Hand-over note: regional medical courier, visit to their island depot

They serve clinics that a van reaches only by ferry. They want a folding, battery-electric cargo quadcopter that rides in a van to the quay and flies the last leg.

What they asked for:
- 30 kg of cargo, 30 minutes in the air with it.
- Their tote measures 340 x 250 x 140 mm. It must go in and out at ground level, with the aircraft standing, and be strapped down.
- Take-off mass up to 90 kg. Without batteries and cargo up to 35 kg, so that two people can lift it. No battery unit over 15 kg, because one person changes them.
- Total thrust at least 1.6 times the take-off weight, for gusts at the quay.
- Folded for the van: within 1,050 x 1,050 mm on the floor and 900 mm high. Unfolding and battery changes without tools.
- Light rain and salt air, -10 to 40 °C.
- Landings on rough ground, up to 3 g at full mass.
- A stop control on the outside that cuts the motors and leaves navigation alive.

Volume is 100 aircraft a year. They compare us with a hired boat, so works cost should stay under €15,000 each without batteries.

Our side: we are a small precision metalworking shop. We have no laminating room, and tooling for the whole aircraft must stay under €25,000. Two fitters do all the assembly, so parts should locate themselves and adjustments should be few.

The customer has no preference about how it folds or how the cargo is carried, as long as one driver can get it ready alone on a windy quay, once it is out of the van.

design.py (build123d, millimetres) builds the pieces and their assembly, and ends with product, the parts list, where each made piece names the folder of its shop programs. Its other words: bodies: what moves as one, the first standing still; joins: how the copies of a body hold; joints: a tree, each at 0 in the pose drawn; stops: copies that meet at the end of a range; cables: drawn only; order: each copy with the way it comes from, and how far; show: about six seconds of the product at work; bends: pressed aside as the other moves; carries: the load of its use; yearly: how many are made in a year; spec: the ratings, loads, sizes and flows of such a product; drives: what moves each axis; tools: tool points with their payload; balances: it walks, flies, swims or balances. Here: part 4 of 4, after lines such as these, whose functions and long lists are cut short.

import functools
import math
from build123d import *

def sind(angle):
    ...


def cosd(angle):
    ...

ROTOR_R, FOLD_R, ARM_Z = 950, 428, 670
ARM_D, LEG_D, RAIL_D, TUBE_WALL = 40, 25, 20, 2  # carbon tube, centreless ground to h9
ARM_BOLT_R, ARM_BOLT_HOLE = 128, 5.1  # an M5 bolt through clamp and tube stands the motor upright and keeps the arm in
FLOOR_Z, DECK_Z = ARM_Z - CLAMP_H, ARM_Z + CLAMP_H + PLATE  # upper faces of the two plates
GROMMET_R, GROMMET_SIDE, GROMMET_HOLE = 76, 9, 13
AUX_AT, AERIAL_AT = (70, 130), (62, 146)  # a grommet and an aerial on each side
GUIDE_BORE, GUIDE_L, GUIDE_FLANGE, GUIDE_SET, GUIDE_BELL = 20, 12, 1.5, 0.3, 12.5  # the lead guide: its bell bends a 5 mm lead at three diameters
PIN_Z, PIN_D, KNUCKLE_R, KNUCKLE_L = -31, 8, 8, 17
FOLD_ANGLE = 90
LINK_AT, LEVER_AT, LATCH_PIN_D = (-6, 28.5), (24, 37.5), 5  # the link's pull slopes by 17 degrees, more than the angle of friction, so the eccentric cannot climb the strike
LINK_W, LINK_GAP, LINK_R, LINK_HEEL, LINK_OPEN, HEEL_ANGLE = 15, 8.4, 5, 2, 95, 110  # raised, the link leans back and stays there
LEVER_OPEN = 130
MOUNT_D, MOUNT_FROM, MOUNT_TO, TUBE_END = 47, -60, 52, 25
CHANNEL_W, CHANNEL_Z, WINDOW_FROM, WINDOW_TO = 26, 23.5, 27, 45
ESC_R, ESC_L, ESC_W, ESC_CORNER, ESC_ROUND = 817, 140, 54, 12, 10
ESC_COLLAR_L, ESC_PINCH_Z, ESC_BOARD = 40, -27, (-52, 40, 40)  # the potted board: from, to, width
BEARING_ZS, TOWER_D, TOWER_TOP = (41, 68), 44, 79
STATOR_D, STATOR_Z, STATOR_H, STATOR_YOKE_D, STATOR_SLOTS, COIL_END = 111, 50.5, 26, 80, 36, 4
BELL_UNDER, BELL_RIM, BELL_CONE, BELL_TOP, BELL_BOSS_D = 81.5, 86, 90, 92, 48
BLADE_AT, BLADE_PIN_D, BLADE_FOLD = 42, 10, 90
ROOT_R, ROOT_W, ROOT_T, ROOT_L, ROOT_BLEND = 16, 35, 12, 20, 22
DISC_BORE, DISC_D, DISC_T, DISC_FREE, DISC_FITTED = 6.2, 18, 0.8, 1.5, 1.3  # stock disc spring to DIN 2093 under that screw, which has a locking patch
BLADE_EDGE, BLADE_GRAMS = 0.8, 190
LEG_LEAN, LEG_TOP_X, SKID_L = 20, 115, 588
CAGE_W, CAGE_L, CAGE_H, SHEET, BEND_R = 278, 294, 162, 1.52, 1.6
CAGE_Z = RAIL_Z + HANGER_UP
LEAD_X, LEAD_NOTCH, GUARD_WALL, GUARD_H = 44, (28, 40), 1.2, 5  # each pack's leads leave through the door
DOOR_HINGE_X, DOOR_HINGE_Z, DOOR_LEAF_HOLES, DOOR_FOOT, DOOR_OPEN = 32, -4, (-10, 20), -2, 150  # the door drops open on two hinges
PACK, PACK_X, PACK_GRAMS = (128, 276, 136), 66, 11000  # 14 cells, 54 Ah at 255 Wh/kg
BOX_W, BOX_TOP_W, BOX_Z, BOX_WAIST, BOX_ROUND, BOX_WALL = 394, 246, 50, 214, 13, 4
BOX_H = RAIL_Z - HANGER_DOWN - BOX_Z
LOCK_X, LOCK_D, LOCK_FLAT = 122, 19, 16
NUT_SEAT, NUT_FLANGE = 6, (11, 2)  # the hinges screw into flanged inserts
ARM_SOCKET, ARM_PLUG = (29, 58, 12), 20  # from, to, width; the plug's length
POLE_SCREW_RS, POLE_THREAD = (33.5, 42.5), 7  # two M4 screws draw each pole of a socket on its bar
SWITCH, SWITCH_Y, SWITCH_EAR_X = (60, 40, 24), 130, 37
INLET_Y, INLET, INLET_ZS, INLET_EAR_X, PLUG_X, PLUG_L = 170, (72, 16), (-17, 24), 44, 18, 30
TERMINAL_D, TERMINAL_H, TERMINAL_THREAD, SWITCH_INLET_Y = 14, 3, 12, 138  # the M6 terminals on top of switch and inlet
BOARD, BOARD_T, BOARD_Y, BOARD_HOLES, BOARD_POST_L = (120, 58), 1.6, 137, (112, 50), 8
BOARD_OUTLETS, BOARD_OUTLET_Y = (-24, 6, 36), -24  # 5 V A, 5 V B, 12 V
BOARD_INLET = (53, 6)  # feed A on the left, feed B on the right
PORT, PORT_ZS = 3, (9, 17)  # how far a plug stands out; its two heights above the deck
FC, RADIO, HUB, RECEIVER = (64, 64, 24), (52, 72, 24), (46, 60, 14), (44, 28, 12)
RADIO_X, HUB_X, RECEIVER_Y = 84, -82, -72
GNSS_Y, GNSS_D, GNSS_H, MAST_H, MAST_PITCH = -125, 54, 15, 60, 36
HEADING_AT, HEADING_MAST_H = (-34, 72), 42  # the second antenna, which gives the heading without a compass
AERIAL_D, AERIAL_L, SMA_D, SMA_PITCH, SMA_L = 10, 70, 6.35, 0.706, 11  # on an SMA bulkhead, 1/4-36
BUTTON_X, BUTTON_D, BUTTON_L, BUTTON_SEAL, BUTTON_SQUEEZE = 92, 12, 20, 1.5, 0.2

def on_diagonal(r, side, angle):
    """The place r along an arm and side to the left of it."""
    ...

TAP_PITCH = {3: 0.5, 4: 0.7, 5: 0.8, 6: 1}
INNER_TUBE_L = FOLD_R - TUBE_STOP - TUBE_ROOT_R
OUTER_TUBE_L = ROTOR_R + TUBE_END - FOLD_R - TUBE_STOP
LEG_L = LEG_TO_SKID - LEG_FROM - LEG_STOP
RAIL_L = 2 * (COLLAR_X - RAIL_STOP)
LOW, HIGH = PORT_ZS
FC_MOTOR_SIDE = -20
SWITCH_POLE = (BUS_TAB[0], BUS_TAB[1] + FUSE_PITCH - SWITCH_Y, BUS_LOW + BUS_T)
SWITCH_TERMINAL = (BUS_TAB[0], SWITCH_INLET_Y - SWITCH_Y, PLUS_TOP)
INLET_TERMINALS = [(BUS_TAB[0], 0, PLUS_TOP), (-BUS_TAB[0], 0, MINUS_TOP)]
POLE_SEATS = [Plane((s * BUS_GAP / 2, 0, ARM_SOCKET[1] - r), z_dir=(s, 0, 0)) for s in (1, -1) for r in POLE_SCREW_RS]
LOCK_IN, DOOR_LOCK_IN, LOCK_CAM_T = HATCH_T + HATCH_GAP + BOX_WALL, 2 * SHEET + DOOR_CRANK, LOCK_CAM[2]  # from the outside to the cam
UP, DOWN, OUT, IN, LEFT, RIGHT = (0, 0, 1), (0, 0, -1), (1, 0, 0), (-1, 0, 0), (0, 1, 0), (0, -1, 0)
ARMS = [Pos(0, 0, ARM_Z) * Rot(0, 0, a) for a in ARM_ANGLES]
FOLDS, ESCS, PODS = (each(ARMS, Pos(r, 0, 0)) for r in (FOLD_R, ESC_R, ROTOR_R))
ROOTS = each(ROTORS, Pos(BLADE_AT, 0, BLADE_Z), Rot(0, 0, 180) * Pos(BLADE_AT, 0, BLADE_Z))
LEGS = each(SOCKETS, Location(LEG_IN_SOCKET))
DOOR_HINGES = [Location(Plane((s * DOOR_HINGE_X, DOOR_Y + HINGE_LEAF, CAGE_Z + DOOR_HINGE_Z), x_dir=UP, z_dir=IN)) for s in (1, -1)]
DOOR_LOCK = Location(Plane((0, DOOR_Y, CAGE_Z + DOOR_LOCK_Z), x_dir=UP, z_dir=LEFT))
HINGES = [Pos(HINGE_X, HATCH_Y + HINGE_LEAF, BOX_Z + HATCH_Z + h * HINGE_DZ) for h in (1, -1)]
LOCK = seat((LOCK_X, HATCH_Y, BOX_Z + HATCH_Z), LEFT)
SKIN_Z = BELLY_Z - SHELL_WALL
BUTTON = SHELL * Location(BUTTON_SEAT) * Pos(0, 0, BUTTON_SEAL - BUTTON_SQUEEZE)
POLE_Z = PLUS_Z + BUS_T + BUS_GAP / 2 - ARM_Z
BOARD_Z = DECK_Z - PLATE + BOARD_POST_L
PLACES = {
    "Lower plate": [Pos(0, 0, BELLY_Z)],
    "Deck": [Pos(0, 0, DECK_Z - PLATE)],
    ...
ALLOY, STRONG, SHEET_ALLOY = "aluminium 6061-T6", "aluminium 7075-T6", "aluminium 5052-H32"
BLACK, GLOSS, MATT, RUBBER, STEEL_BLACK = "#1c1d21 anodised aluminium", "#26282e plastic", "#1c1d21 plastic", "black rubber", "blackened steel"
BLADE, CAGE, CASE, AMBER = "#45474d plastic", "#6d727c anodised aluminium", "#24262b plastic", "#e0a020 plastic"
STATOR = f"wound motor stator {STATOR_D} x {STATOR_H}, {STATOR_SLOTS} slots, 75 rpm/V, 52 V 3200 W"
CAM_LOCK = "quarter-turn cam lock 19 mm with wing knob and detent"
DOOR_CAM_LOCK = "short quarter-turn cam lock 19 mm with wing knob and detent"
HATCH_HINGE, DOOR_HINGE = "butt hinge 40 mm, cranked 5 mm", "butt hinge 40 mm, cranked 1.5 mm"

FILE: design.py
def made(name, material, finish, **more):
    return {name: {"folder": name.lower().replace(" ", "_"), "material": material, "finish": finish, **more}}


def bought(name, **more):
    return {"bought": name, **more}


def tube(d, length):
    grams = 1.55e-3 * math.pi * (d - TUBE_WALL) * TUBE_WALL * length
    return bought(f"carbon fibre tube {d} x {d - 2 * TUBE_WALL}, outside ground to h9, cut to {length:.0f} and drilled", material="carbon fibre", finish="#17181b plastic", grams=round(grams))


def carbon_blade(hand):
    return bought(f"carbon fibre folding propeller blade 50 x 21 inch, {hand}, with a foam core, a root faced to {ROOT_T} h8 and a 10 mm steel bush, from a balanced pair", material="carbon fibre", finish=BLADE, grams=BLADE_GRAMS)


def thread(male, d, pitch, start, end):
    return {"male": male, "d": d, "pitch": pitch, "from": start, "to": end}


def tapped(d, mouth, depth):
    """A hole of a bought unit, under a plane that faces out."""
    return thread(False, d, TAP_PITCH[d], tuple(mouth.origin), tuple(mouth.offset(-depth).origin))


def lock_pieces(name, reach, body, nut, knob):
    return {body: bought(name, finish=BLACK, grams=12, threads=[thread(True, LOCK_D, 1, (0, 0, 0), (0, 0, 0.2 - reach))]),
            nut: bought("thin nut M19 x 1 of the cam lock", finish="zinc steel", grams=4, threads=[thread(False, LOCK_D, 1, (0, 0, 0), (0, 0, 3))]),
            knob: bought(name, finish=BLACK, grams=18, threads=[tapped(4, Plane((0, 0, -reach - LOCK_CAM_T), z_dir=DOWN), 10)])}


def of(name, k=None, parts=4):
    """The copies of a piece: all, or the k-th of so many equal shares."""
    names = [f"{name}-{n + 1}" for n in range(len(PLACES[name]))]
    return names if k is None else names[k * len(names) // parts:(k + 1) * len(names) // parts]


def on_arm(k, *names):
    return [copy for name in names for copy in of(name, k)]


def point(frame, *p):
    return [round(v, 3) for v in (frame * Pos(*p)).position]


def way(frame, direction):
    return [round(v, 6) for v in (frame * Pos(*direction)).position - frame.position]


def place_of(copy):
    name, _, n = copy.rpartition("-")
    return PLACES[name][int(n) - 1]


def join(a, b, how):
    """Joins each copy of a to its copy of b."""
    first, second = (of(x) if isinstance(x, str) else x for x in (a, b))
    return [[copy, second[n * len(second) // len(first)], how] for n, copy in enumerate(first)]


def put(copies, direction=UP, travel=40, together=()):
    """Each copy comes in from a direction of its own frame; those that come the same way share a step."""
    steps = {}
    for n, copy in enumerate(of(copies) if isinstance(copies, str) else copies):
        steps.setdefault(tuple(way(place_of(copy), direction)), []).extend([copy, *together[n:n + 1]])
    return [{"put": names, "from": list(side), "travel": travel} for side, names in steps.items()]


def group(name, steps, side, travel):
    """Built aside, then brought in."""
    return [{"group": name, "steps": steps}, {"put": ["@" + name], "from": list(side), "travel": travel}]


def first(*copies):
    return [{"put": list(copies)}]


ARM_NUMBERS = range(4)
BLADES = [of("Blade CCW" if k % 2 else "Blade CW", k // 2, 2) for k in ARM_NUMBERS]
OUTER_ARM = ("Outer sleeve", "Outer lead guide", "Fold bush", "Outer pinch screw", "Strike screw", "Strike nut", "Lever clip", "Clip screw", "Outer arm tube", "Outer dowel", "Controller case", "Speed controller", "Controller tray", "Controller screw", "Collar screw",
             "Collar nut", "Motor mount", "Mount pinch screw", "Pod guard", "Guard screw", "Lamp cap", "Navigation lamp", "Motor base", "Motor screw", "Stator", "Stator winding", "Bearing outer ring", "Outer spacer", "Bearing cover", "Cover screw")
ROTOR = ("Bearing inner ring", "Inner spacer", "Motor shaft", "Shaft retainer", "Shaft screw", "Bell cap", "Flux ring", "Ring pin", "Magnet ring", "Prop hub", "Hub plate", "Hub screw", "Blade pin",
         "Lower blade washer", "Upper blade washer", "Pin washer", "Pin screw")
HATCH_BODY = ("Hatch", "Hatch seal", "Moving hinge leaf", "Hatch hinge screw", "Hatch hinge nut", "Lock body", "Lock nut")
DOOR_BODY = ("Cage door", "Edge guard", "Pack pad", "Moving door leaf", "Door hinge screw", "Door hinge nut", "Door lock body", "Door lock nut")


def arm_bodies(k):
    n = k + 1
    return {f"outer arm {n}": on_arm(k, *OUTER_ARM), f"link {n}": on_arm(k, "Latch link", "Lever rest", "Latch pin", "Latch pin clip"), f"lever {n}": of("Latch lever", k),
            f"rotor {n}": on_arm(k, *ROTOR), f"blade {n}a": BLADES[k][:1], f"blade {n}b": BLADES[k][1:]}


def hinge(name, on, moves, frame, at, axis, **more):
    return {"name": name, "type": "hinge", "on": on, "moves": moves, "at": point(frame, *at), "axis": way(frame, axis), **more}


def arm_joints(k):
    n, fold = k + 1, FOLDS[k]
    unlatched = {f"lever {n}": LEVER_OPEN}
    return [
        hinge(f"link {n}", "frame", f"link {n}", fold, (LINK_AT[0], 0, LINK_AT[1]), RIGHT, range=[0, LINK_OPEN], after=unlatched, holds_by="hand"),
        hinge(f"lever {n}", f"link {n}", f"lever {n}", fold, (LEVER_AT[0], 0, LEVER_AT[1]), RIGHT, range=[0, LEVER_OPEN], holds_by=[f"Lever clip-{n}", f"Latch lever-{n}"]),
        # The latch holds the arm straight, and with the lever open the link still hooks it; one hand takes the arm, the other raises the link, and the arm is lowered on to its heel.
        hinge(f"fold {n}", "frame", f"outer arm {n}", fold, (0, 0, PIN_Z), LEFT, range=[0, FOLD_ANGLE], after={**unlatched, f"link {n}": LINK_OPEN}, holds_by=[f"Latch lever-{n}", f"Strike screw-{n}"]),
        hinge(f"rotor {n}", f"outer arm {n}", f"rotor {n}", PODS[k], (0, 0, BEARING_ZS[1]), UP),
        *[hinge(f"blade {n}{x}", f"rotor {n}", f"blade {n}{x}", ROOTS[2 * k + j], (0, 0, 0), UP, range=[-BLADE_FOLD, BLADE_FOLD], holds_by=[of("Upper blade washer", k)[j], BLADES[k][j]]) for j, x in enumerate("ab")],
    ]


def arm_stops(k):
    n = k + 1
    stop = lambda joint, at, a, b: {"joint": f"{joint} {n}", "at": at, "between": [f"{a}-{n}", f"{b}-{n}"]}
    return [stop("fold", 0, "Outer sleeve", "Inner sleeve"), stop("fold", FOLD_ANGLE, "Outer sleeve", "Inner sleeve"),
            stop("link", 0, "Latch link", "Outer sleeve"), stop("link", LINK_OPEN, "Latch link", "Inner sleeve"),
            stop("lever", 0, "Latch lever", "Outer arm tube"), stop("lever", LEVER_OPEN, "Latch lever", "Latch link"),
            *[{"joint": f"blade {n}{x}", "at": s * BLADE_FOLD, "between": [BLADES[k][j], f"Prop hub-{n}"]} for j, x in enumerate("ab") for s in (1, -1)]]


def motor_steps(k):
    c = lambda name: of(name, k)
    outer, inner = c("Bearing outer ring"), c("Bearing inner ring")
    bell = [*first(*c("Bell cap")), *put(c("Motor shaft"), UP, 60), *put(c("Flux ring"), DOWN, 50), *put(c("Ring pin"), UP, 10), *put(c("Magnet ring"), DOWN, 40)]
    return [*first(*c("Motor base")), *put(c("Stator"), UP, 40, c("Stator winding")),
            *put(outer[1:], DOWN, 50, inner[1:]), *put(c("Outer spacer"), DOWN, 45), *put(c("Inner spacer"), DOWN, 45), *put(outer[:1], DOWN, 25, inner[:1]),
            *group(f"bell {k + 1}", bell, UP, 50), *put(c("Shaft retainer"), DOWN, 15), *put(c("Shaft screw")), *put(c("Bearing cover"), DOWN, 15), *put(c("Cover screw"))]


def outer_arm_steps(k):
    c, out = lambda name: of(name, k), way(ARMS[k], OUT)
    controller = [*first(*c("Controller case")), *put(c("Speed controller"), DOWN), *put(c("Controller tray"), DOWN), *put(c("Controller screw"))]
    lamp = [*first(*c("Lamp cap")), *put(c("Navigation lamp"), DOWN, 20)]
    return [*first(*c("Outer sleeve")), *put(c("Outer lead guide"), UP, 70), *put(c("Fold bush"), UP, 20), *put(c("Strike screw"), UP, 20), *put(c("Strike nut"), UP, 15),
            *put(c("Lever clip")), *put(c("Clip screw")), *put(c("Outer arm tube"), UP, 70), *put(c("Outer dowel")[:1]), *put(c("Outer pinch screw")),
            *group(f"controller {k + 1}", controller, out, 250), *put(c("Collar screw")), *put(c("Collar nut")), *put(c("Motor mount"), OUT, 100), *put(c("Outer dowel")[1:]), *put(c("Mount pinch screw")),
            *group(f"lamp {k + 1}", lamp, out, 15), *group(f"motor {k + 1}", motor_steps(k), UP, 15), *put(c("Motor screw")), *put(c("Pod guard"), DOWN, 20), *put(c("Guard screw"))]


def inner_arm_steps(k):
    c = lambda name: of(name, k)
    return [*first(*c("Inner arm tube")), *put(c("Root fairing"), OUT, 230), *put(c("Inner lead guide"), DOWN, 15), *put(c("Inner sleeve"), OUT, 70), *put(c("Inner dowel")), *put(c("Inner pinch screw"))]


def fold_steps(k):
    c = lambda name: of(name, k)
    pins, clips = c("Latch pin"), c("Latch pin clip")
    latch = [*first(*c("Latch link")), *put(c("Lever rest"), UP, 20), *put(c("Latch lever"), UP, 20), *put(pins[1:]), *put(clips[1:], IN, 10)]
    return [*group(f"outer arm {k + 1}", outer_arm_steps(k), way(FOLDS[k], OUT), 30), *put(c("Fold pin")), *put(c("Fold pin clip"), IN, 15),
            *group(f"latch {k + 1}", latch, UP, 40), *put(pins[:1]), *put(clips[:1], IN, 10)]


def propeller_steps(k):
    c = lambda name: of(name, k)
    steps = [*first(*c("Prop hub")), *put(c("Blade pin"), DOWN), *put(c("Lower blade washer")), *put(BLADES[k]), *put(c("Upper blade washer")),
             *put(c("Hub plate")), *put(c("Pin washer")), *put(c("Pin screw"))]
    return [*group(f"propeller {k + 1}", steps, UP, 20), *put(c("Hub screw"), UP, 45)]


def gear_steps():
    """One leg goes into its socket with its collar on, and the rail into that collar; the other collar follows, and the second leg then passes up through it into its socket."""
    steps, legs, collars = [], of("Leg tube"), of("Rail collar")
    for n, (near, far) in enumerate(((0, 3), (1, 2))):
        rail = [*first(of("Rail tube")[n]), *put(of("Hanger", n, 2)[:1], OUT if n == 0 else IN, 130), *put(of("Hanger", n, 2)[1:], IN if n == 0 else OUT, 130), *put(of("Hanger pinch screw", n, 2))]
        leg = [*first(legs[near]), *put([collars[near]], DOWN, 400)]
        steps += [*group(f"leg {n + 1}", leg, way(LEGS[near], UP), 50), *group(f"rail {n + 1}", rail, IN, 40), {"put": [collars[far]], "from": IN, "travel": 40}, *put([legs[far]], UP, 360)]
    for n in (0, 1):
        tees = of("Skid tee", n, 2)
        skid = [*first(of("Skid tube")[n]), *[{"put": [t], "from": [0, math.copysign(1, place_of(t).position.Y), 0], "travel": 210} for t in tees], *put(of("Skid foot", n, 2), UP, 30)]
        steps += group(f"skid {n + 1}", skid, way(LEGS[2 * n], UP), 40)
    return [*steps, *put("Cross bolt", UP, 45), *put("Rail bolt", UP, 40), *put("Cross nut", UP, 15), *put("Socket screw"), *put("Tee screw"), *put("Tee nut")]


def power_steps():
    """The sockets are bolted between the bars on the bench; the screws of the plus bar are driven through the holes of the minus bar."""
    bars, nuts, screws = of("Busbar"), of("Busbar nut"), of("Pole screw")
    minus = [*first(bars[1]), *put(nuts[1:], UP, 10)]
    hub = [*first(bars[0]), *put(nuts[:1], UP, 10), *put("Arm socket", OUT), *put(screws[:8]), *group("minus bar", minus, UP, 20), *put(screws[8:])]
    return [*put("Busbar carrier"), *put("Carrier screw"), *group("busbars", hub, UP, 50), *put("Busbar screw"), *put("Power switch"), *put("Battery inlet"), *put("Unit screw"),
            *put("Main fuse"), *put("Terminal screw"), *put("Plus link"), *put("Minus link"), *put("Link screw"), *put("Arm plug", DOWN, 14)]


def box_steps():
    """The nut plates are fitted on the bench, and the box is bolted on from above."""
    box = [*first("Cargo box-1"), {"put": of("Hinge insert"), "path": [[0, -10, 0], [60, 0, 0], [0, 60, 0]]}]
    for n, strip in enumerate(of("Box strip")):
        box += [{"group": f"strip {n + 1}", "steps": [*first(strip), *put(of("Box nut", n, 2) + of("Strip nut", n, 2), UP, 10)]}, {"put": [f"@strip {n + 1}"], "path": [[0, 0, -170], [0, 330, 0]]}]
    box += [*put("Strip screw"), *put("Box sleeve", UP, 10), {"put": of("Cargo strap"), "in_place": "threaded"}]
    hatch = [*first("Hatch-1"), *put("Hatch seal", UP, 10), *put("Lock body", UP, 20, of("Lock knob")), *put("Lock nut"), *put("Lock cam"), *put("Lock screw"),
             *put("Moving hinge leaf", LEFT, 20, of("Fixed hinge leaf")), *put("Hatch hinge screw"), *put("Hatch hinge nut")]
    return [{"group": "box", "steps": box}, {"put": ["@box"], "path": [[0, 0, -10], [0, 450, 0]]}, *put("Box screw", UP, 25),
            {"group": "hatch", "steps": hatch}, {"put": ["@hatch"], "path": [[-11, 0, 0], [0, 40, 0]]}, *put("Wall hinge screw")]


def cage_steps():
    tray = [*first("Cage tray-1"), *put("Cage nut", UP, 10), *put("Pack rail"), *put("Pack rail screw")]
    return [*group("tray", tray, LEFT, 320), *put("Tray screw"), *put("Cage hood", RIGHT, 320), *put("Cage screw", UP, 15)]


def battery_steps():
    packs = [group(f"pack {n + 1}", [*first(pack), {"put": [strap], "in_place": "tied"}], LEFT, 300) for n, (pack, strap) in enumerate(zip(of("Battery pack"), of("Pack strap")))]
    door = [*first("Cage door-1"), *put("Door hinge nut", UP, 10), *put("Edge guard", LEFT, 45), *put("Pack pad", UP, 10), *put("Door lock body", UP, 20, of("Door knob")), *put("Door lock nut"),
            *put("Door cam"), *put("Door cam screw"), *put("Moving door leaf", LEFT, 20, of("Fixed door leaf")), *put("Door hinge screw")]
    return [*packs[0], *packs[1], {"group": "door", "steps": door}, {"put": ["@door"], "path": [[0, 0, -9], [0, 40, 0]]}, *put("Lip hinge screw", UP, 15), *put("Battery plug", DOWN, 20)]


def order():
    deck = [*first("Deck-1"), *put("Board post", DOWN, 15), *put("Grommet", UP, 10), *put("Insulating foil", DOWN, 10), *put("Canopy lug"), *put("GNSS mast"), *put("Heading mast"), *put("Deck screw"), *put("Lug insert", UP, 15)]
    return [
        *first("Lower plate-1"), *put("Unit nut", UP, 10), *put("Belly nut", UP, 10), *power_steps(),
        *put("Root clamp", UP, 60), *put("Plate spacer", UP, 60), *put("Lower shell", DOWN, 80), *put(of("Spacer screw", 1, 2)), *put("Belly cover", UP, 10), *put("Belly screw"), *put("Aerial", UP, 15), *put("Aerial nut"),
        *put("Button seal", UP, 10), *put("Stop button", UP, 30), {"put": of("Button nut"), "path": [way(BUTTON, (0, 0, -BUTTON_L)), [0, 0, 50]]},
        *group("deck", deck, UP, 30), *put(of("Spacer screw", 0, 2)),
        *[step for k in ARM_NUMBERS for step in group(f"inner arm {k + 1}", inner_arm_steps(k), way(ARMS[k], OUT), 130)], *put("Arm bolt", UP, 70), *put("Leg socket", DOWN), *put("Root bolt", UP, 70), *put("Root nut"),
        *gear_steps(), *box_steps(), *cage_steps(), *[step for k in ARM_NUMBERS for step in fold_steps(k)],
        *put("Power board"), *put("Board screw"), *put("Flight controller"), *put("Radio"), *put("CAN hub"), *put("Receiver"), *put("GNSS receiver"), *put("Heading antenna"), *put("Gasket", UP, 100),
        *group("canopy", [*first("Canopy-1"), *put("Front panel", UP, 10)], UP, 110), *put("Canopy screw", UP, 15),
        *[step for k in ARM_NUMBERS for step in propeller_steps(k)], *battery_steps(),
    ]


def cable(d, colour, *stations):
    """Each station: body, frame, place and direction in that frame."""
    return {"d": d, "finish": f"{colour} rubber", "through": [[body, point(frame, *p), way(frame, Vector(direction).normalized())] for body, frame, p, direction in stations]}


def fixed(d, colour, *stations):
    return cable(d, colour, *[("frame", Pos(), p, direction) for p, direction in stations])


LEAD_Z, TURN_X, TURN_R = -7, 24, 17  # the arm's leads: their height in the tube, their turn in the mount
PHASE_R, PHASE_TURN, PHASE_X = 18, 70, -45  # the phase leads turn up through a vent of the motor's base
SLACK_PITCH, SLACK_Z = 56, 11  # they lie in waves, which give the 40 mm that the fold draws out; wrapped as one, they slide back through the guides
ESC_END = ESC_R + ESC_BOARD[1] - ROTOR_R


def arm_cables(k):
    arm, pod, outer = ARMS[k], PODS[k], f"outer arm {k + 1}"
    top, deck = LEAD_Z + 2 * TURN_R, DECK_Z - ARM_Z

    def run(y, at_bolt, at_fold):
        """at_bolt and at_fold: where the lead passes the arm bolt and the guides, as y and z."""
        slack = lambda body, start, count: [(body, arm, (start + SLACK_PITCH * n, y, SLACK_Z * (-1) ** n), OUT) for n in range(count)]
        return [("frame", arm, (ARM_BOLT_R, *at_bolt), OUT), *slack("frame", FOLD_R - 70 - 3 * SLACK_PITCH, 4), ("frame", arm, (FOLD_R - GUIDE_L, *at_fold), OUT), (outer, arm, (FOLD_R + GUIDE_L, *at_fold), OUT),
                *slack(outer, FOLD_R + 80, 7), (outer, pod, (-30, y, LEAD_Z), OUT), (outer, pod, (TURN_X, y, LEAD_Z), OUT),
                (outer, pod, (TURN_X + TURN_R, y, LEAD_Z + TURN_R), UP), (outer, pod, (TURN_X, y, top), IN), (outer, pod, (ESC_END, y, top), IN)]

    plug_end = ARM_SOCKET[1] + ARM_PLUG
    port = (*on_diagonal(FC[0] / 2 + PORT, FC_MOTOR_SIDE, 45), deck + HIGH)
    signal = [("frame", arm, port, (1, 1, 0)), ("frame", arm, (GROMMET_R - 17, GROMMET_SIDE, deck + HIGH), OUT), ("frame", arm, (GROMMET_R, GROMMET_SIDE, deck), DOWN),
              ("frame", arm, (GROMMET_R + 20, GROMMET_SIDE, 3), OUT)]
    coil_z = STATOR_Z - COIL_END - 0.5
    bend_x, phase_z = PHASE_X - PHASE_R * sind(PHASE_TURN), coil_z - PHASE_R * (1 - cosd(PHASE_TURN))
    return [
        cable(5, "red", ("frame", arm, (plug_end, 0, POLE_Z - 5), OUT), *run(-7, (-7, -4), (-2.8, -6.5))),
        cable(5, "black", ("frame", arm, (plug_end, 0, POLE_Z + 5), OUT), *run(-1, (-7, 4), (2.8, -6.5))),
        cable(4, "grey", *signal, *run(5, (GROMMET_SIDE, 3), (0, -2))),
        *[cable(6, "black", (outer, pod, (ESC_END, y, phase_z), OUT), (outer, pod, (bend_x, y, phase_z), OUT), (outer, pod, (PHASE_X, y, coil_z), (cosd(PHASE_TURN), 0, sind(PHASE_TURN)))) for y in (-6.5, 0, 6.5)],
        cable(2, "white", (outer, pod, (ESC_END, 10, top), OUT), (outer, pod, (WINDOW_FROM, 10, top), OUT), (outer, pod, (WINDOW_FROM + 10, 10, top - 11), DOWN), (outer, pod, (MOUNT_TO - 3, 9, 4), OUT), (outer, pod, (MOUNT_TO + 3, 9, 4), OUT)),
    ]


def body_cables():
    low, high, fc = DECK_Z + LOW, DECK_Z + HIGH, FC[0] / 2 + PORT
    lead_z, turn, switch_z = CAGE_Z + CAGE_H - 30, INLET_Y - PACK[1] / 2, FLOOR_Z + 14
    (aux_x, aux_y), side, board_top = AUX_AT, SWITCH[0] / 2, BOARD_Z + BOARD_T
    outlet_y, inlet_x, inlet_y = BOARD_Y + BOARD_OUTLET_Y, BOARD_INLET[0], BOARD_Y + BOARD_INLET[1]
    from_board = lambda n, x=0: [((BOARD_OUTLETS[n], outlet_y, board_top), UP), ((BOARD_OUTLETS[n], outlet_y, board_top + 10), UP), ((BOARD_OUTLETS[n] + x, outlet_y - 14, board_top + 24), (x, -14, 0))]
    through_deck = lambda x, y: [((x, y, DECK_Z - 8), UP), ((x, y, DECK_Z + 4), UP)]
    from_aerial = lambda s: [((s * AERIAL_AT[0], AERIAL_AT[1], SKIN_Z + SMA_L), UP), *through_deck(s * (aux_x + 3), aux_y)]
    radio_y, button = RADIO[1] / 2 + PORT, point(BUTTON, 0, 0, -BUTTON_L)
    return [
        *[fixed(8, colour, ((s * (LEAD_X + 5 * x), PACK[1] / 2, lead_z), LEFT), ((s * (LEAD_X + 5 * x), INLET_Y, lead_z + turn), UP), ((s * (PLUG_X + 6 * x), INLET_Y, FLOOR_Z + INLET_ZS[0] - PLUG_L), UP))
          for s in (1, -1) for colour, x in (("red", 1), ("black", -1))],
        fixed(3, "black", ((2 - INLET[0] / 2, INLET_Y, switch_z), IN), ((-side - 17, SWITCH_Y + 26, switch_z), RIGHT), ((-side, SWITCH_Y + 12, switch_z), OUT)),
        fixed(2.5, "grey", (button, RIGHT), ((BUTTON_X - 20, SWITCH_Y + 29, switch_z + 4), IN), ((side, SWITCH_Y + 12, switch_z), IN)),
        *[fixed(3, "red", ((s * side, SWITCH_Y - 4, switch_z + 4), (s, 0, 0)), *through_deck(s * aux_x, aux_y + 2), ((s * aux_x, aux_y + 2, DECK_Z + 20), UP),
                ((s * (aux_x + inlet_x) / 2, (aux_y + 2 + inlet_y) / 2, DECK_Z + 30), (s * (inlet_x - aux_x), inlet_y - aux_y - 2, 0)),
                ((s * inlet_x, inlet_y, DECK_Z + 20), DOWN), ((s * inlet_x, inlet_y, board_top), DOWN)) for s in (-1, 1)],
        fixed(3, "grey", ((-side, SWITCH_Y - 12, switch_z), IN), *through_deck(-aux_x, aux_y - 2), ((4 - aux_x, aux_y - 18, high), (0.3, -1, 0)), ((-48, 68, high), (0.7, -1, 0)), ((-22, fc, high), RIGHT)),
        fixed(3, "red", *from_board(0, 8), ((-9, fc, high), RIGHT)),
        fixed(3, "red", *from_board(1), ((5, fc, high), RIGHT)),
        fixed(3, "yellow", *from_board(2), ((RADIO_X, radio_y, high), RIGHT)),
        fixed(3, "grey", ((fc, 0, low), OUT), ((RADIO_X - RADIO[0] / 2 - PORT, 0, low), OUT)),
        fixed(3, "grey", ((-fc, 0, low), IN), ((HUB_X + HUB[0] / 2 + PORT, 0, low), IN)),
        fixed(3, "grey", ((0, -fc, low), RIGHT), ((0, RECEIVER_Y + RECEIVER[1] / 2 + PORT, low), RIGHT)),
        fixed(3, "grey", ((-GNSS_D / 2, GNSS_Y, DECK_Z + MAST_H + 5), IN), ((-58, GNSS_Y + 20, DECK_Z + 40), (-0.5, 0.6, -0.7)), ((HUB_X, -HUB[1] / 2 - PORT, low), LEFT)),
        fixed(2, "black", ((HEADING_AT[0], HEADING_AT[1] - GNSS_D / 2, DECK_Z + HEADING_MAST_H + 5), RIGHT), ((0, GNSS_Y + GNSS_D / 2, DECK_Z + MAST_H + 5), RIGHT)),
        fixed(2, "black", *from_aerial(1), ((aux_x + 8, aux_y - 16, high), (0.4, -1, 0)), ((RADIO_X + 16, radio_y, high), RIGHT)),
        fixed(2, "black", *from_aerial(-1), ((-aux_x - 3, aux_y - 22, DECK_Z + 24), RIGHT), ((-aux_x, -36, DECK_Z + 24), RIGHT), ((-RECEIVER[0] / 2 - PORT, RECEIVER_Y, low), OUT)),
    ]


def all_arms(**joints):
    return {f"{joint} {k + 1}": value for joint, value in joints.items() for k in ARM_NUMBERS}


def spin(turns):
    return {f"rotor {k + 1}": 360 * turns * (1 if k % 2 else -1) for k in ARM_NUMBERS}


def stow(angle):
    return {f"blade {k + 1}{x}": s * angle for k in ARM_NUMBERS for x, s in (("a", 1), ("b", -1))}


product = {
    "name": "Folding cargo quadcopter, 30 kg",
    "yearly": 100,
    "pieces": {
        **made("Lower plate", ALLOY, BLACK),
        **made("Deck", ALLOY, BLACK),
        **made("Root clamp", ALLOY, BLACK),
        "Root bolt": bought("ISO4762 M5x60"),
        "Arm bolt": bought("ISO4762 M5x60"),
        "Root nut": bought("ISO7040 M5"),
        **made("Plate spacer", ALLOY, BLACK),
        "Spacer screw": bought("ISO7380 M4x12"),
        **made("Lower shell", "ASA", GLOSS),
        **made("Belly cover", SHEET_ALLOY, BLACK),
        "Belly screw": bought("ISO7380 M4x10", finish=STEEL_BLACK),
        "Belly nut": bought("CLINCH M4"),
        **made("Insulating foil", "PC", MATT),
        **made("Canopy", "ASA", GLOSS),
        **made("Front panel", "acrylic", "#15171c plastic"),
        **made("Gasket", "foam", RUBBER),
        **made("Canopy lug", "PA12", MATT),
        "Lug insert": bought("INSERT M4x6"),
        "Canopy screw": bought("ISO7380 M4x8", finish=STEEL_BLACK),
        "Deck screw": bought("TAPPING 3.5x13"),
        "Grommet": bought("rubber grommet for a 13 mm hole", material="rubber EPDM", finish=RUBBER, grams=1),
        **made("Root fairing", "ASA", MATT),
        "Inner arm tube": tube(ARM_D, INNER_TUBE_L),
        **made("Inner sleeve", ALLOY, BLACK),
        **made("Inner lead guide", "acetal (POM)", MATT, folder="lead_guide"),
        "Inner pinch screw": bought("ISO4762 M4x16", finish=STEEL_BLACK),
        "Inner dowel": bought("ISO2338 3x6"),
        **made("Fold pin", "stainless steel 420", "stainless steel"),
        "Fold pin clip": bought("DIN6799 6"),
        **made("Latch link", STRONG, BLACK),
        "Lever rest": bought("ISO2338 3x14"),
        **made("Latch pin", "stainless steel 420", "stainless steel"),
        "Latch pin clip": bought("DIN6799 3.2"),
        **made("Latch lever", STRONG, BLACK),
        **made("Outer sleeve", ALLOY, BLACK),
        **made("Outer lead guide", "acetal (POM)", MATT, folder="lead_guide"),
        **made("Fold bush", "phosphor bronze", "bronze"),
        "Outer pinch screw": bought("ISO4762 M4x16", finish=STEEL_BLACK),
        "Strike screw": bought("ISO4017 M4x12", finish=STEEL_BLACK),
        "Strike nut": bought("ISO4032 M4", finish=STEEL_BLACK),
        **made("Lever clip", "stainless spring steel 301", "stainless steel", flexible=True),
        "Clip screw": bought("ISO7380 M3x6", finish=STEEL_BLACK),
        "Outer arm tube": tube(ARM_D, OUTER_TUBE_L),
        "Outer dowel": bought("ISO2338 3x6"),
        **made("Controller case", ALLOY, BLACK),
        "Speed controller": bought("potted FOC speed controller 14S 60 V, 120 A, 200 A peak, CAN, with a 12 V lamp outlet", finish=CASE, grams=180),
        **made("Controller tray", "PA12", MATT),
        "Controller screw": bought("ISO4762 M3x10", finish=STEEL_BLACK),
        "Collar screw": bought("ISO4762 M4x18", finish=STEEL_BLACK),
        "Collar nut": bought("ISO10511 M4", finish=STEEL_BLACK),
        **made("Motor mount", ALLOY, BLACK),
        "Mount pinch screw": bought("ISO4762 M4x16", finish=STEEL_BLACK),
        **made("Pod guard", "PA12", MATT),
        "Guard screw": bought("ISO10642 M3x10", finish=STEEL_BLACK),
        **made("Lamp cap", "PC", "clear"),
        "Navigation lamp": bought("LED navigation lamp module 12 V 1 W", finish=CASE, grams=6),
        **made("Motor base", ALLOY, BLACK),
        "Motor screw": bought("ISO4762 M4x16", finish=STEEL_BLACK),
        "Stator": bought(STATOR, material="electrical steel M270-35A", finish="steel", grams=555),
        "Stator winding": bought(STATOR, material="copper", finish="copper", grams=325),
        "Bearing outer ring": bought("BEARING 6002"),
        **made("Outer spacer", STRONG, "aluminium"),
        **made("Bearing cover", ALLOY, BLACK),
        "Cover screw": bought("ISO10642 M3x12"),
        "Bearing inner ring": bought("BEARING 6002"),
        **made("Inner spacer", STRONG, "aluminium"),
        **made("Motor shaft", "stainless steel 420", "stainless steel"),
        **made("Shaft retainer", "stainless steel 303", "stainless steel"),
        "Shaft screw": bought("ISO7380 M6x12"),
        **made("Bell cap", ALLOY, BLACK),
        **made("Flux ring", "mild steel S235", "#1b1d22 paint"),
        "Ring pin": bought("ISO2338 2x5", finish=STEEL_BLACK),
        "Magnet ring": bought("motor rotor magnet set, 42 arcs N45SH for a 116 mm ring", finish="nickel", grams=130),
        **made("Prop hub", STRONG, BLACK),
        **made("Hub plate", STRONG, BLACK),
        "Hub screw": bought("ISO4762 M4x35"),
        **made("Blade pin", "stainless steel 420", "stainless steel"),
        **made("Lower blade washer", "acetal (POM)", MATT, folder="blade_washer"),
        **made("Upper blade washer", "acetal (POM)", MATT, folder="blade_washer"),
        "Pin washer": bought(f"disc spring DIN 2093 {DISC_D} x {DISC_BORE} x {DISC_T}, free height {DISC_FREE}", material="spring steel", finish=STEEL_BLACK, grams=1.4),
        "Pin screw": bought("ISO7380 M6x10"),
        "Blade CW": carbon_blade("clockwise"),
        "Blade CCW": carbon_blade("anticlockwise"),
        **made("Leg socket", ALLOY, BLACK),
        "Socket screw": bought("ISO4762 M4x14", finish=STEEL_BLACK),
        "Leg tube": tube(LEG_D, LEG_L),
        **made("Rail collar", ALLOY, BLACK),
        "Rail tube": tube(RAIL_D, RAIL_L),
        **made("Skid tee", "PA12", MATT),
        "Tee screw": bought("ISO4762 M4x20", finish=STEEL_BLACK),
        "Tee nut": bought("ISO10511 M4", finish=STEEL_BLACK),
        "Cross bolt": bought("ISO7380 M4x40", finish=STEEL_BLACK),
        "Rail bolt": bought("ISO7380 M4x35", finish=STEEL_BLACK),
        "Cross nut": bought("ISO10511 M4", finish=STEEL_BLACK),
        "Skid tube": tube(LEG_D, SKID_L),
        "Skid foot": bought("rubber end cap for 25 mm tube", material="rubber EPDM", finish=RUBBER, grams=9),
        **made("Hanger", ALLOY, BLACK),
        "Hanger pinch screw": bought("ISO4762 M4x25", finish=STEEL_BLACK),
        **made("Cage tray", SHEET_ALLOY, CAGE),
        "Tray screw": bought("ISO7380 M6x12"),
        **made("Cage hood", SHEET_ALLOY, CAGE),
        **made("Cage door", SHEET_ALLOY, CAGE),
        "Edge guard": bought("self-adhesive rubber edge channel for 1.5 mm sheet", material="rubber EPDM", finish=RUBBER, grams=2),
        "Cage screw": bought("ISO7380 M4x6"),
        "Cage nut": bought("CLINCH M4"),
        "Fixed door leaf": bought(DOOR_HINGE, finish=BLACK, grams=8),
        "Moving door leaf": bought(DOOR_HINGE, finish=BLACK, grams=9),
        "Lip hinge screw": bought("ISO10642 M4x10", finish=STEEL_BLACK),
        "Door hinge screw": bought("ISO10642 M4x8", finish=STEEL_BLACK),
        "Door hinge nut": bought("CLINCH M4"),
        **lock_pieces(DOOR_CAM_LOCK, DOOR_LOCK_IN, "Door lock body", "Door lock nut", "Door knob"),
        "Door cam": bought("cranked and ramped cam 31 mm of the cam lock", finish="zinc steel", grams=12),
        "Door cam screw": bought("ISO7380 M4x8"),
        **made("Pack rail", "PA12", MATT),
        "Pack rail screw": bought("TAPPING 3.5x9.5"),
        "Pack pad": bought("self-adhesive rubber buffer 16 x 10, 50 Shore A", material="rubber EPDM", finish=RUBBER, grams=2),
        "Battery pack": bought("lithium battery pack 14S 51.8 V 54 Ah in a sealed slide-in case, with protection and thermistor", finish="#c9ccd2 plastic", grams=PACK_GRAMS),
        "Pack strap": bought("hook-and-loop carrying strap 25 mm", material="fabric", finish="black fabric", grams=20),
        **made("Cargo box", "HDPE", "#17181c plastic"),
        **made("Box strip", SHEET_ALLOY, "aluminium"),
        "Box sleeve": bought("spacer sleeve 10 x 6.4 x 4", material=ALLOY, finish="aluminium", grams=0.5),
        "Strip nut": bought("CLINCH M4"),
        "Strip screw": bought("ISO7380 M4x10", finish=STEEL_BLACK),
        "Box nut": bought("CLINCH M6"),
        "Box screw": bought("ISO4017 M6x20", finish=STEEL_BLACK),
        "Cargo strap": bought("lashing strap 25 mm x 1.5 m with cam buckle", material="fabric", finish="black fabric", grams=60),
        **made("Hatch", SHEET_ALLOY, BLACK),
        **made("Hatch seal", "foam", RUBBER),
        "Fixed hinge leaf": bought(HATCH_HINGE, finish=BLACK, grams=12),
        "Moving hinge leaf": bought(HATCH_HINGE, finish=BLACK, grams=11),
        "Wall hinge screw": bought("ISO10642 M4x16", finish=STEEL_BLACK),
        "Hinge insert": bought("knurled brass insert M4 with flange", material="brass C360", finish="brass", grams=2, threads=[thread(False, 4, 0.7, (0, 0, -BOX_WALL), (0, 0, NUT_FLANGE[1]))]),
        "Hatch hinge screw": bought("ISO10642 M4x12", finish=STEEL_BLACK),
        "Hatch hinge nut": bought("ISO10511 M4"),
        **lock_pieces(CAM_LOCK, LOCK_IN, "Lock body", "Lock nut", "Lock knob"),
        "Lock cam": bought("ramped cam 31 mm of the cam lock", finish="zinc steel", grams=11),
        "Lock screw": bought("ISO7380 M4x8"),
        **made("Busbar carrier", "PA12", MATT),
        "Carrier screw": bought("TAPPING 3.5x9.5"),
        **made("Busbar", "copper", "tin"),
        "Busbar screw": bought("TAPPING 3.5x13"),
        "Busbar nut": bought("CLINCH M6"),

        "Arm socket": bought("keyed power socket for busbars, 2 tapped poles 120 A", finish=AMBER, grams=24, threads=[tapped(4, mouth, POLE_THREAD) for mouth in POLE_SEATS]),
        "Pole screw": bought("ISO7380 M4x8"),
        "Arm plug": bought("keyed power plug, 2 poles 120 A", finish=AMBER, grams=14),
        "Main fuse": bought("bolt-down fuse 350 A 80 V", finish="white plastic", grams=15),
        **made("Plus link", "copper", "tin"),
        **made("Minus link", "copper", "tin"),
        "Link screw": bought("ISO7380 M6x12"),
        "Terminal screw": bought("ISO7380 M6x10"),
        "Power switch": bought("solid-state power switch 80 V 300 A, 600 A peak, with precharge, current sensor and two fused 5 A outlets", finish=CASE, grams=160,
                               threads=[tapped(6, Plane(SWITCH_POLE), 10), tapped(6, Plane(SWITCH_TERMINAL), TERMINAL_THREAD)]),
        "Battery inlet": bought("twin anti-spark panel socket 2 x 250 A with M6 terminals", finish=CASE, grams=90, threads=[tapped(6, Plane(at), TERMINAL_THREAD) for at in INLET_TERMINALS]),
        "Unit screw": bought("ISO4762 M4x8"),
        "Unit nut": bought("CLINCH M4"),
        "Battery plug": bought("keyed anti-spark battery plug 250 A", finish=CASE, grams=35),
        "Stop button": bought("sealed latching push button 12 mm, 60 V 2 A", finish="#c0281e plastic", grams=8, threads=[thread(True, BUTTON_D, 0.75, (0, 0, 0), (0, 0, -10))]),
        "Button seal": bought("flat rubber washer 12 x 16 x 1.5", material="rubber EPDM", finish=RUBBER),
        "Button nut": bought("thin nut M12 x 0.75 of the push button", finish="nickel", grams=1.2, threads=[thread(False, BUTTON_D, 0.75, (0, 0, 0), (0, 0, 3))]),
        "Board post": bought("STANDOFF M3x8"),
        **made("Power board", "FR4", "green"),
        "Board screw": bought("ISO7380 M3x6"),
        "Flight controller": bought("flight controller 5 V 4 W, with three IMUs and two barometers", finish=CASE, grams=110),
        "Radio": bought("video and telemetry radio 12 V 12 W, fan-cooled", finish=CASE, grams=120),
        "CAN hub": bought("CAN hub 5 V", finish=CASE, grams=40),
        "Receiver": bought("control receiver 5 V", finish=CASE, grams=18),
        **made("GNSS mast", "PA12", MATT),
        "GNSS receiver": bought("two-antenna satellite heading receiver 5 V, CAN", finish=CASE, grams=55),
        **made("Heading mast", "PA12", MATT),
        "Heading antenna": bought("satellite patch antenna with coaxial lead", finish=CASE, grams=35),
        "Aerial": bought("stub aerial 2.4 GHz on an SMA bulkhead with coaxial lead", finish=MATT, grams=12, threads=[thread(True, SMA_D, SMA_PITCH, (0, 0, 0), (0, 0, -SMA_L))]),
        "Aerial nut": bought("thin nut 1/4-36 of the SMA bulkhead", finish="brass", grams=0.6, threads=[thread(False, SMA_D, SMA_PITCH, (0, 0, 0), (0, 0, 2.4))]),
    },
    "bodies": {"frame": ["Lower plate-1"], **{name: copies for k in ARM_NUMBERS for name, copies in arm_bodies(k).items()},
               "hatch": [c for name in HATCH_BODY for c in of(name)], "lock": ["Lock knob-1", "Lock cam-1", "Lock screw-1"],
               "door": [c for name in DOOR_BODY for c in of(name)], "door lock": ["Door knob-1", "Door cam-1", "Door cam screw-1"]},
    # Every screw in a tapped hole is set with medium threadlocker, which is not listed
    "joins": [
        *join("Root clamp", "Inner arm tube", "clamp"), *join("Inner sleeve", "Inner arm tube", "clamp"), *join("Outer sleeve", "Outer arm tube", "clamp"),
        *join("Motor mount", "Outer arm tube", "clamp"), *join("Controller tray", "Outer arm tube", "clamp"), *join("Root fairing", "Inner arm tube", "glue"),
        *join("Inner dowel", "Inner sleeve", "press"), *join("Outer dowel", [c for k in ARM_NUMBERS for c in on_arm(k, "Outer sleeve", "Motor mount")], "press"),
        *join("Fold bush", "Outer sleeve", "press"), *join("Lever rest", "Latch link", "press"), *join("Speed controller", "Controller case", "glue"), *join("Lamp cap", "Motor mount", "glue"), *join("Navigation lamp", "Lamp cap", "glue"),
        *join("Stator", "Motor base", "glue"), *join("Bearing inner ring", "Motor shaft", "press"),
        *join("Motor shaft", "Bell cap", "press"), *join("Flux ring", "Bell cap", "press"), *join("Ring pin", "Flux ring", "press"), *join("Ring pin", "Bell cap", "press"),
        *join("Magnet ring", "Flux ring", "glue"), *join("Blade pin", "Prop hub", "press"),
        *join("Leg socket", "Leg tube", "clamp"), *join("Rail collar", "Leg tube", "clamp"), *join("Skid tee", "Leg tube", "clamp"), *join("Skid tee", "Skid tube", "clamp"),
        *join("Rail collar", ["Rail tube-1", "Rail tube-2", "Rail tube-2", "Rail tube-1"], "clamp"), *join("Hanger", "Rail tube", "clamp"), *join("Skid foot", "Skid tube", "press"),
        *join("Cage nut", "Cage tray", "press"), *join("Door hinge nut", "Cage door", "press"), *join("Box nut", "Box strip", "press"), *join("Strip nut", "Box strip", "press"),
        *join("Busbar nut", "Busbar", "press"), *join("Belly nut", "Lower plate", "press"),
        *join("Unit nut", "Lower plate", "press"), *join("Board post", "Deck", "press"), *join("Lug insert", "Canopy lug", "press"), *join("Hinge insert", "Cargo box", "press"), *join("Grommet", "Deck", "snap"),
        *join("Front panel", "Canopy", "glue"), *join("Gasket", "Deck", "glue"), *join("Insulating foil", "Deck", "glue"), *join("Pack pad", "Cage door", "glue"), *join("Edge guard", "Cage door", "glue"), *join("Hatch seal", "Hatch", "glue"),
        *join("Pack strap", "Battery pack", "tie"), *join("Cargo strap", "Cargo box", "tie"),
        *join("Arm plug", "Arm socket", "press"), *join("Battery plug", "Battery inlet", "press"),
        *[[f"{name}-1", "Deck-1", "glue"] for name in ("Flight controller", "Radio", "CAN hub", "Receiver")], *join("GNSS receiver", "GNSS mast", "glue"), *join("Heading antenna", "Heading mast", "glue"),
    ],
    "joints": [
        *[joint for k in ARM_NUMBERS for joint in arm_joints(k)],
        # The lock holds the hatch shut; open, it swings freely on its upright pins.
        hinge("hatch", "frame", "hatch", HINGES[0], (0, 0, 0), UP, range=[0, 180], after={"lock": 90}, holds_by=["Lock cam-1", "Cargo box-1"]),
        hinge("lock", "hatch", "lock", LOCK, (0, 0, 0), DOWN, range=[0, 90], holds_by=["Lock body-1", "Lock knob-1"]),
        # Its cam holds the cage's door shut; unlocked, the door is let down until its knob lies on the shut hatch, and the packs slide out over it.
        hinge("door", "frame", "door", DOOR_HINGES[0], (0, 0, 0), UP, range=[0, DOOR_OPEN], after={"door lock": 90}, holds_by="hand"),
        hinge("door lock", "door", "door lock", DOOR_LOCK, (0, 0, 0), DOWN, range=[0, 90], holds_by=["Door lock body-1", "Door knob-1"]),
    ],
    "stops": [*[stop for k in ARM_NUMBERS for stop in arm_stops(k)], {"joint": "door", "at": DOOR_OPEN, "between": ["Door knob-1", "Hatch-1"]}],
    "bends": [[f"Lever clip-{k + 1}", f"Latch lever-{k + 1}"] for k in ARM_NUMBERS],
    # Direct drive. 20 kg of thrust takes 10 N m at 1,950 rpm, 36 kg takes 18 N m at 2,600 rpm; the motor gives 0.127 N m an ampere, for 98 A without end and 173 A at its peak.
    "drives": [{"joint": f"rotor {k + 1}", "by": [f"Stator-{k + 1}", f"Magnet ring-{k + 1}"], "rated": 12.4, "peak": 22, "speed": 18000, "brake": False} for k in ARM_NUMBERS],
    "tools": [{"on": "Cargo box-1", "at": [0, 0, BOX_Z + BOX_H / 2], "payload_kg": 30}],
    "balances": True,
    "carries": [{"on": ["Cargo box-1"], "newtons": 300}],
    # Rails
    #   pack, 51.8 V (58.8 full), 200 A in loaded hover, 490 A peak: two packs in parallel, 16 mm2 leads, inlet, 55 mm2 copper links, power switch, main fuse, busbars
    #   feeds A and B, 51.8 V 1 A each: from the switch's two fused outlets, ahead of its contacts, to the power board, so that navigation stays on when the motors are cut
    #   5 V A from feed A, 5 V B and 12 V from feed B, 1.5 A each: the power board's three two-stage regulators, rated 100 V, each behind its own fuse and surge clamp
    # Loads and inputs
    #   each motor, 80 A in hover, 173 A peak: three 8 AWG phase leads from its speed controller; no brake and no encoder, the controller senses the rotor's angle
    #   each speed controller, 50 A in hover, 122 A peak: two 10 AWG leads from its plug on the busbars, and a CAN lead from the flight controller
    #   each navigation lamp: a twin lead from its speed controller's 12 V outlet
    #   flight controller: both 5 V leads; it feeds the receiver and the CAN hub, and the hub the satellite receiver, which has a coaxial lead from its second antenna
    #   radio with its fan: the 12 V lead, and a data lead from the flight controller; radio and receiver each have a coaxial lead to an aerial under the belly
    #   stop button: a twin lead to the power switch, which cuts all four drives; the switch's grey lead takes the radio stop and returns the current reading
    "cables": [*[c for k in ARM_NUMBERS for c in arm_cables(k)], *body_cables()],
    # The clamps are tightened once their tubes are in, and the strike screws are set last; the order lists only where pieces go in
    "order": order(),
    "show": [
        {"move": spin(6), "seconds": 3, "steady": True},
        {"move": {**all_arms(lever=LEVER_OPEN), **stow(BLADE_FOLD), "lock": 90, "door lock": 90}, "seconds": 0.7},
        {"move": {**all_arms(link=LINK_OPEN), "hatch": 100, "door": 90}, "seconds": 0.6},
        {"move": all_arms(fold=FOLD_ANGLE), "seconds": 1.2},
        {"move": all_arms(fold=0), "seconds": 1},
        {"move": {**all_arms(link=0), "hatch": 0, "door": 0}, "seconds": 0.4},
        {"move": {**all_arms(lever=0), **stow(0), "lock": 0, "door lock": 0}, "seconds": 0.5},
    ],
    "spec": {"grams": 25200 + 2 * PACK_GRAMS, "volts": 51.8, "watts": 10500, "run_hours": 0.5,
             "loads": [{"on": "Prop hub-1", "newtons": 353, "way": [0, 0, 1], "at": point(PODS[0], 0, 0, BELL_TOP)}]},
}
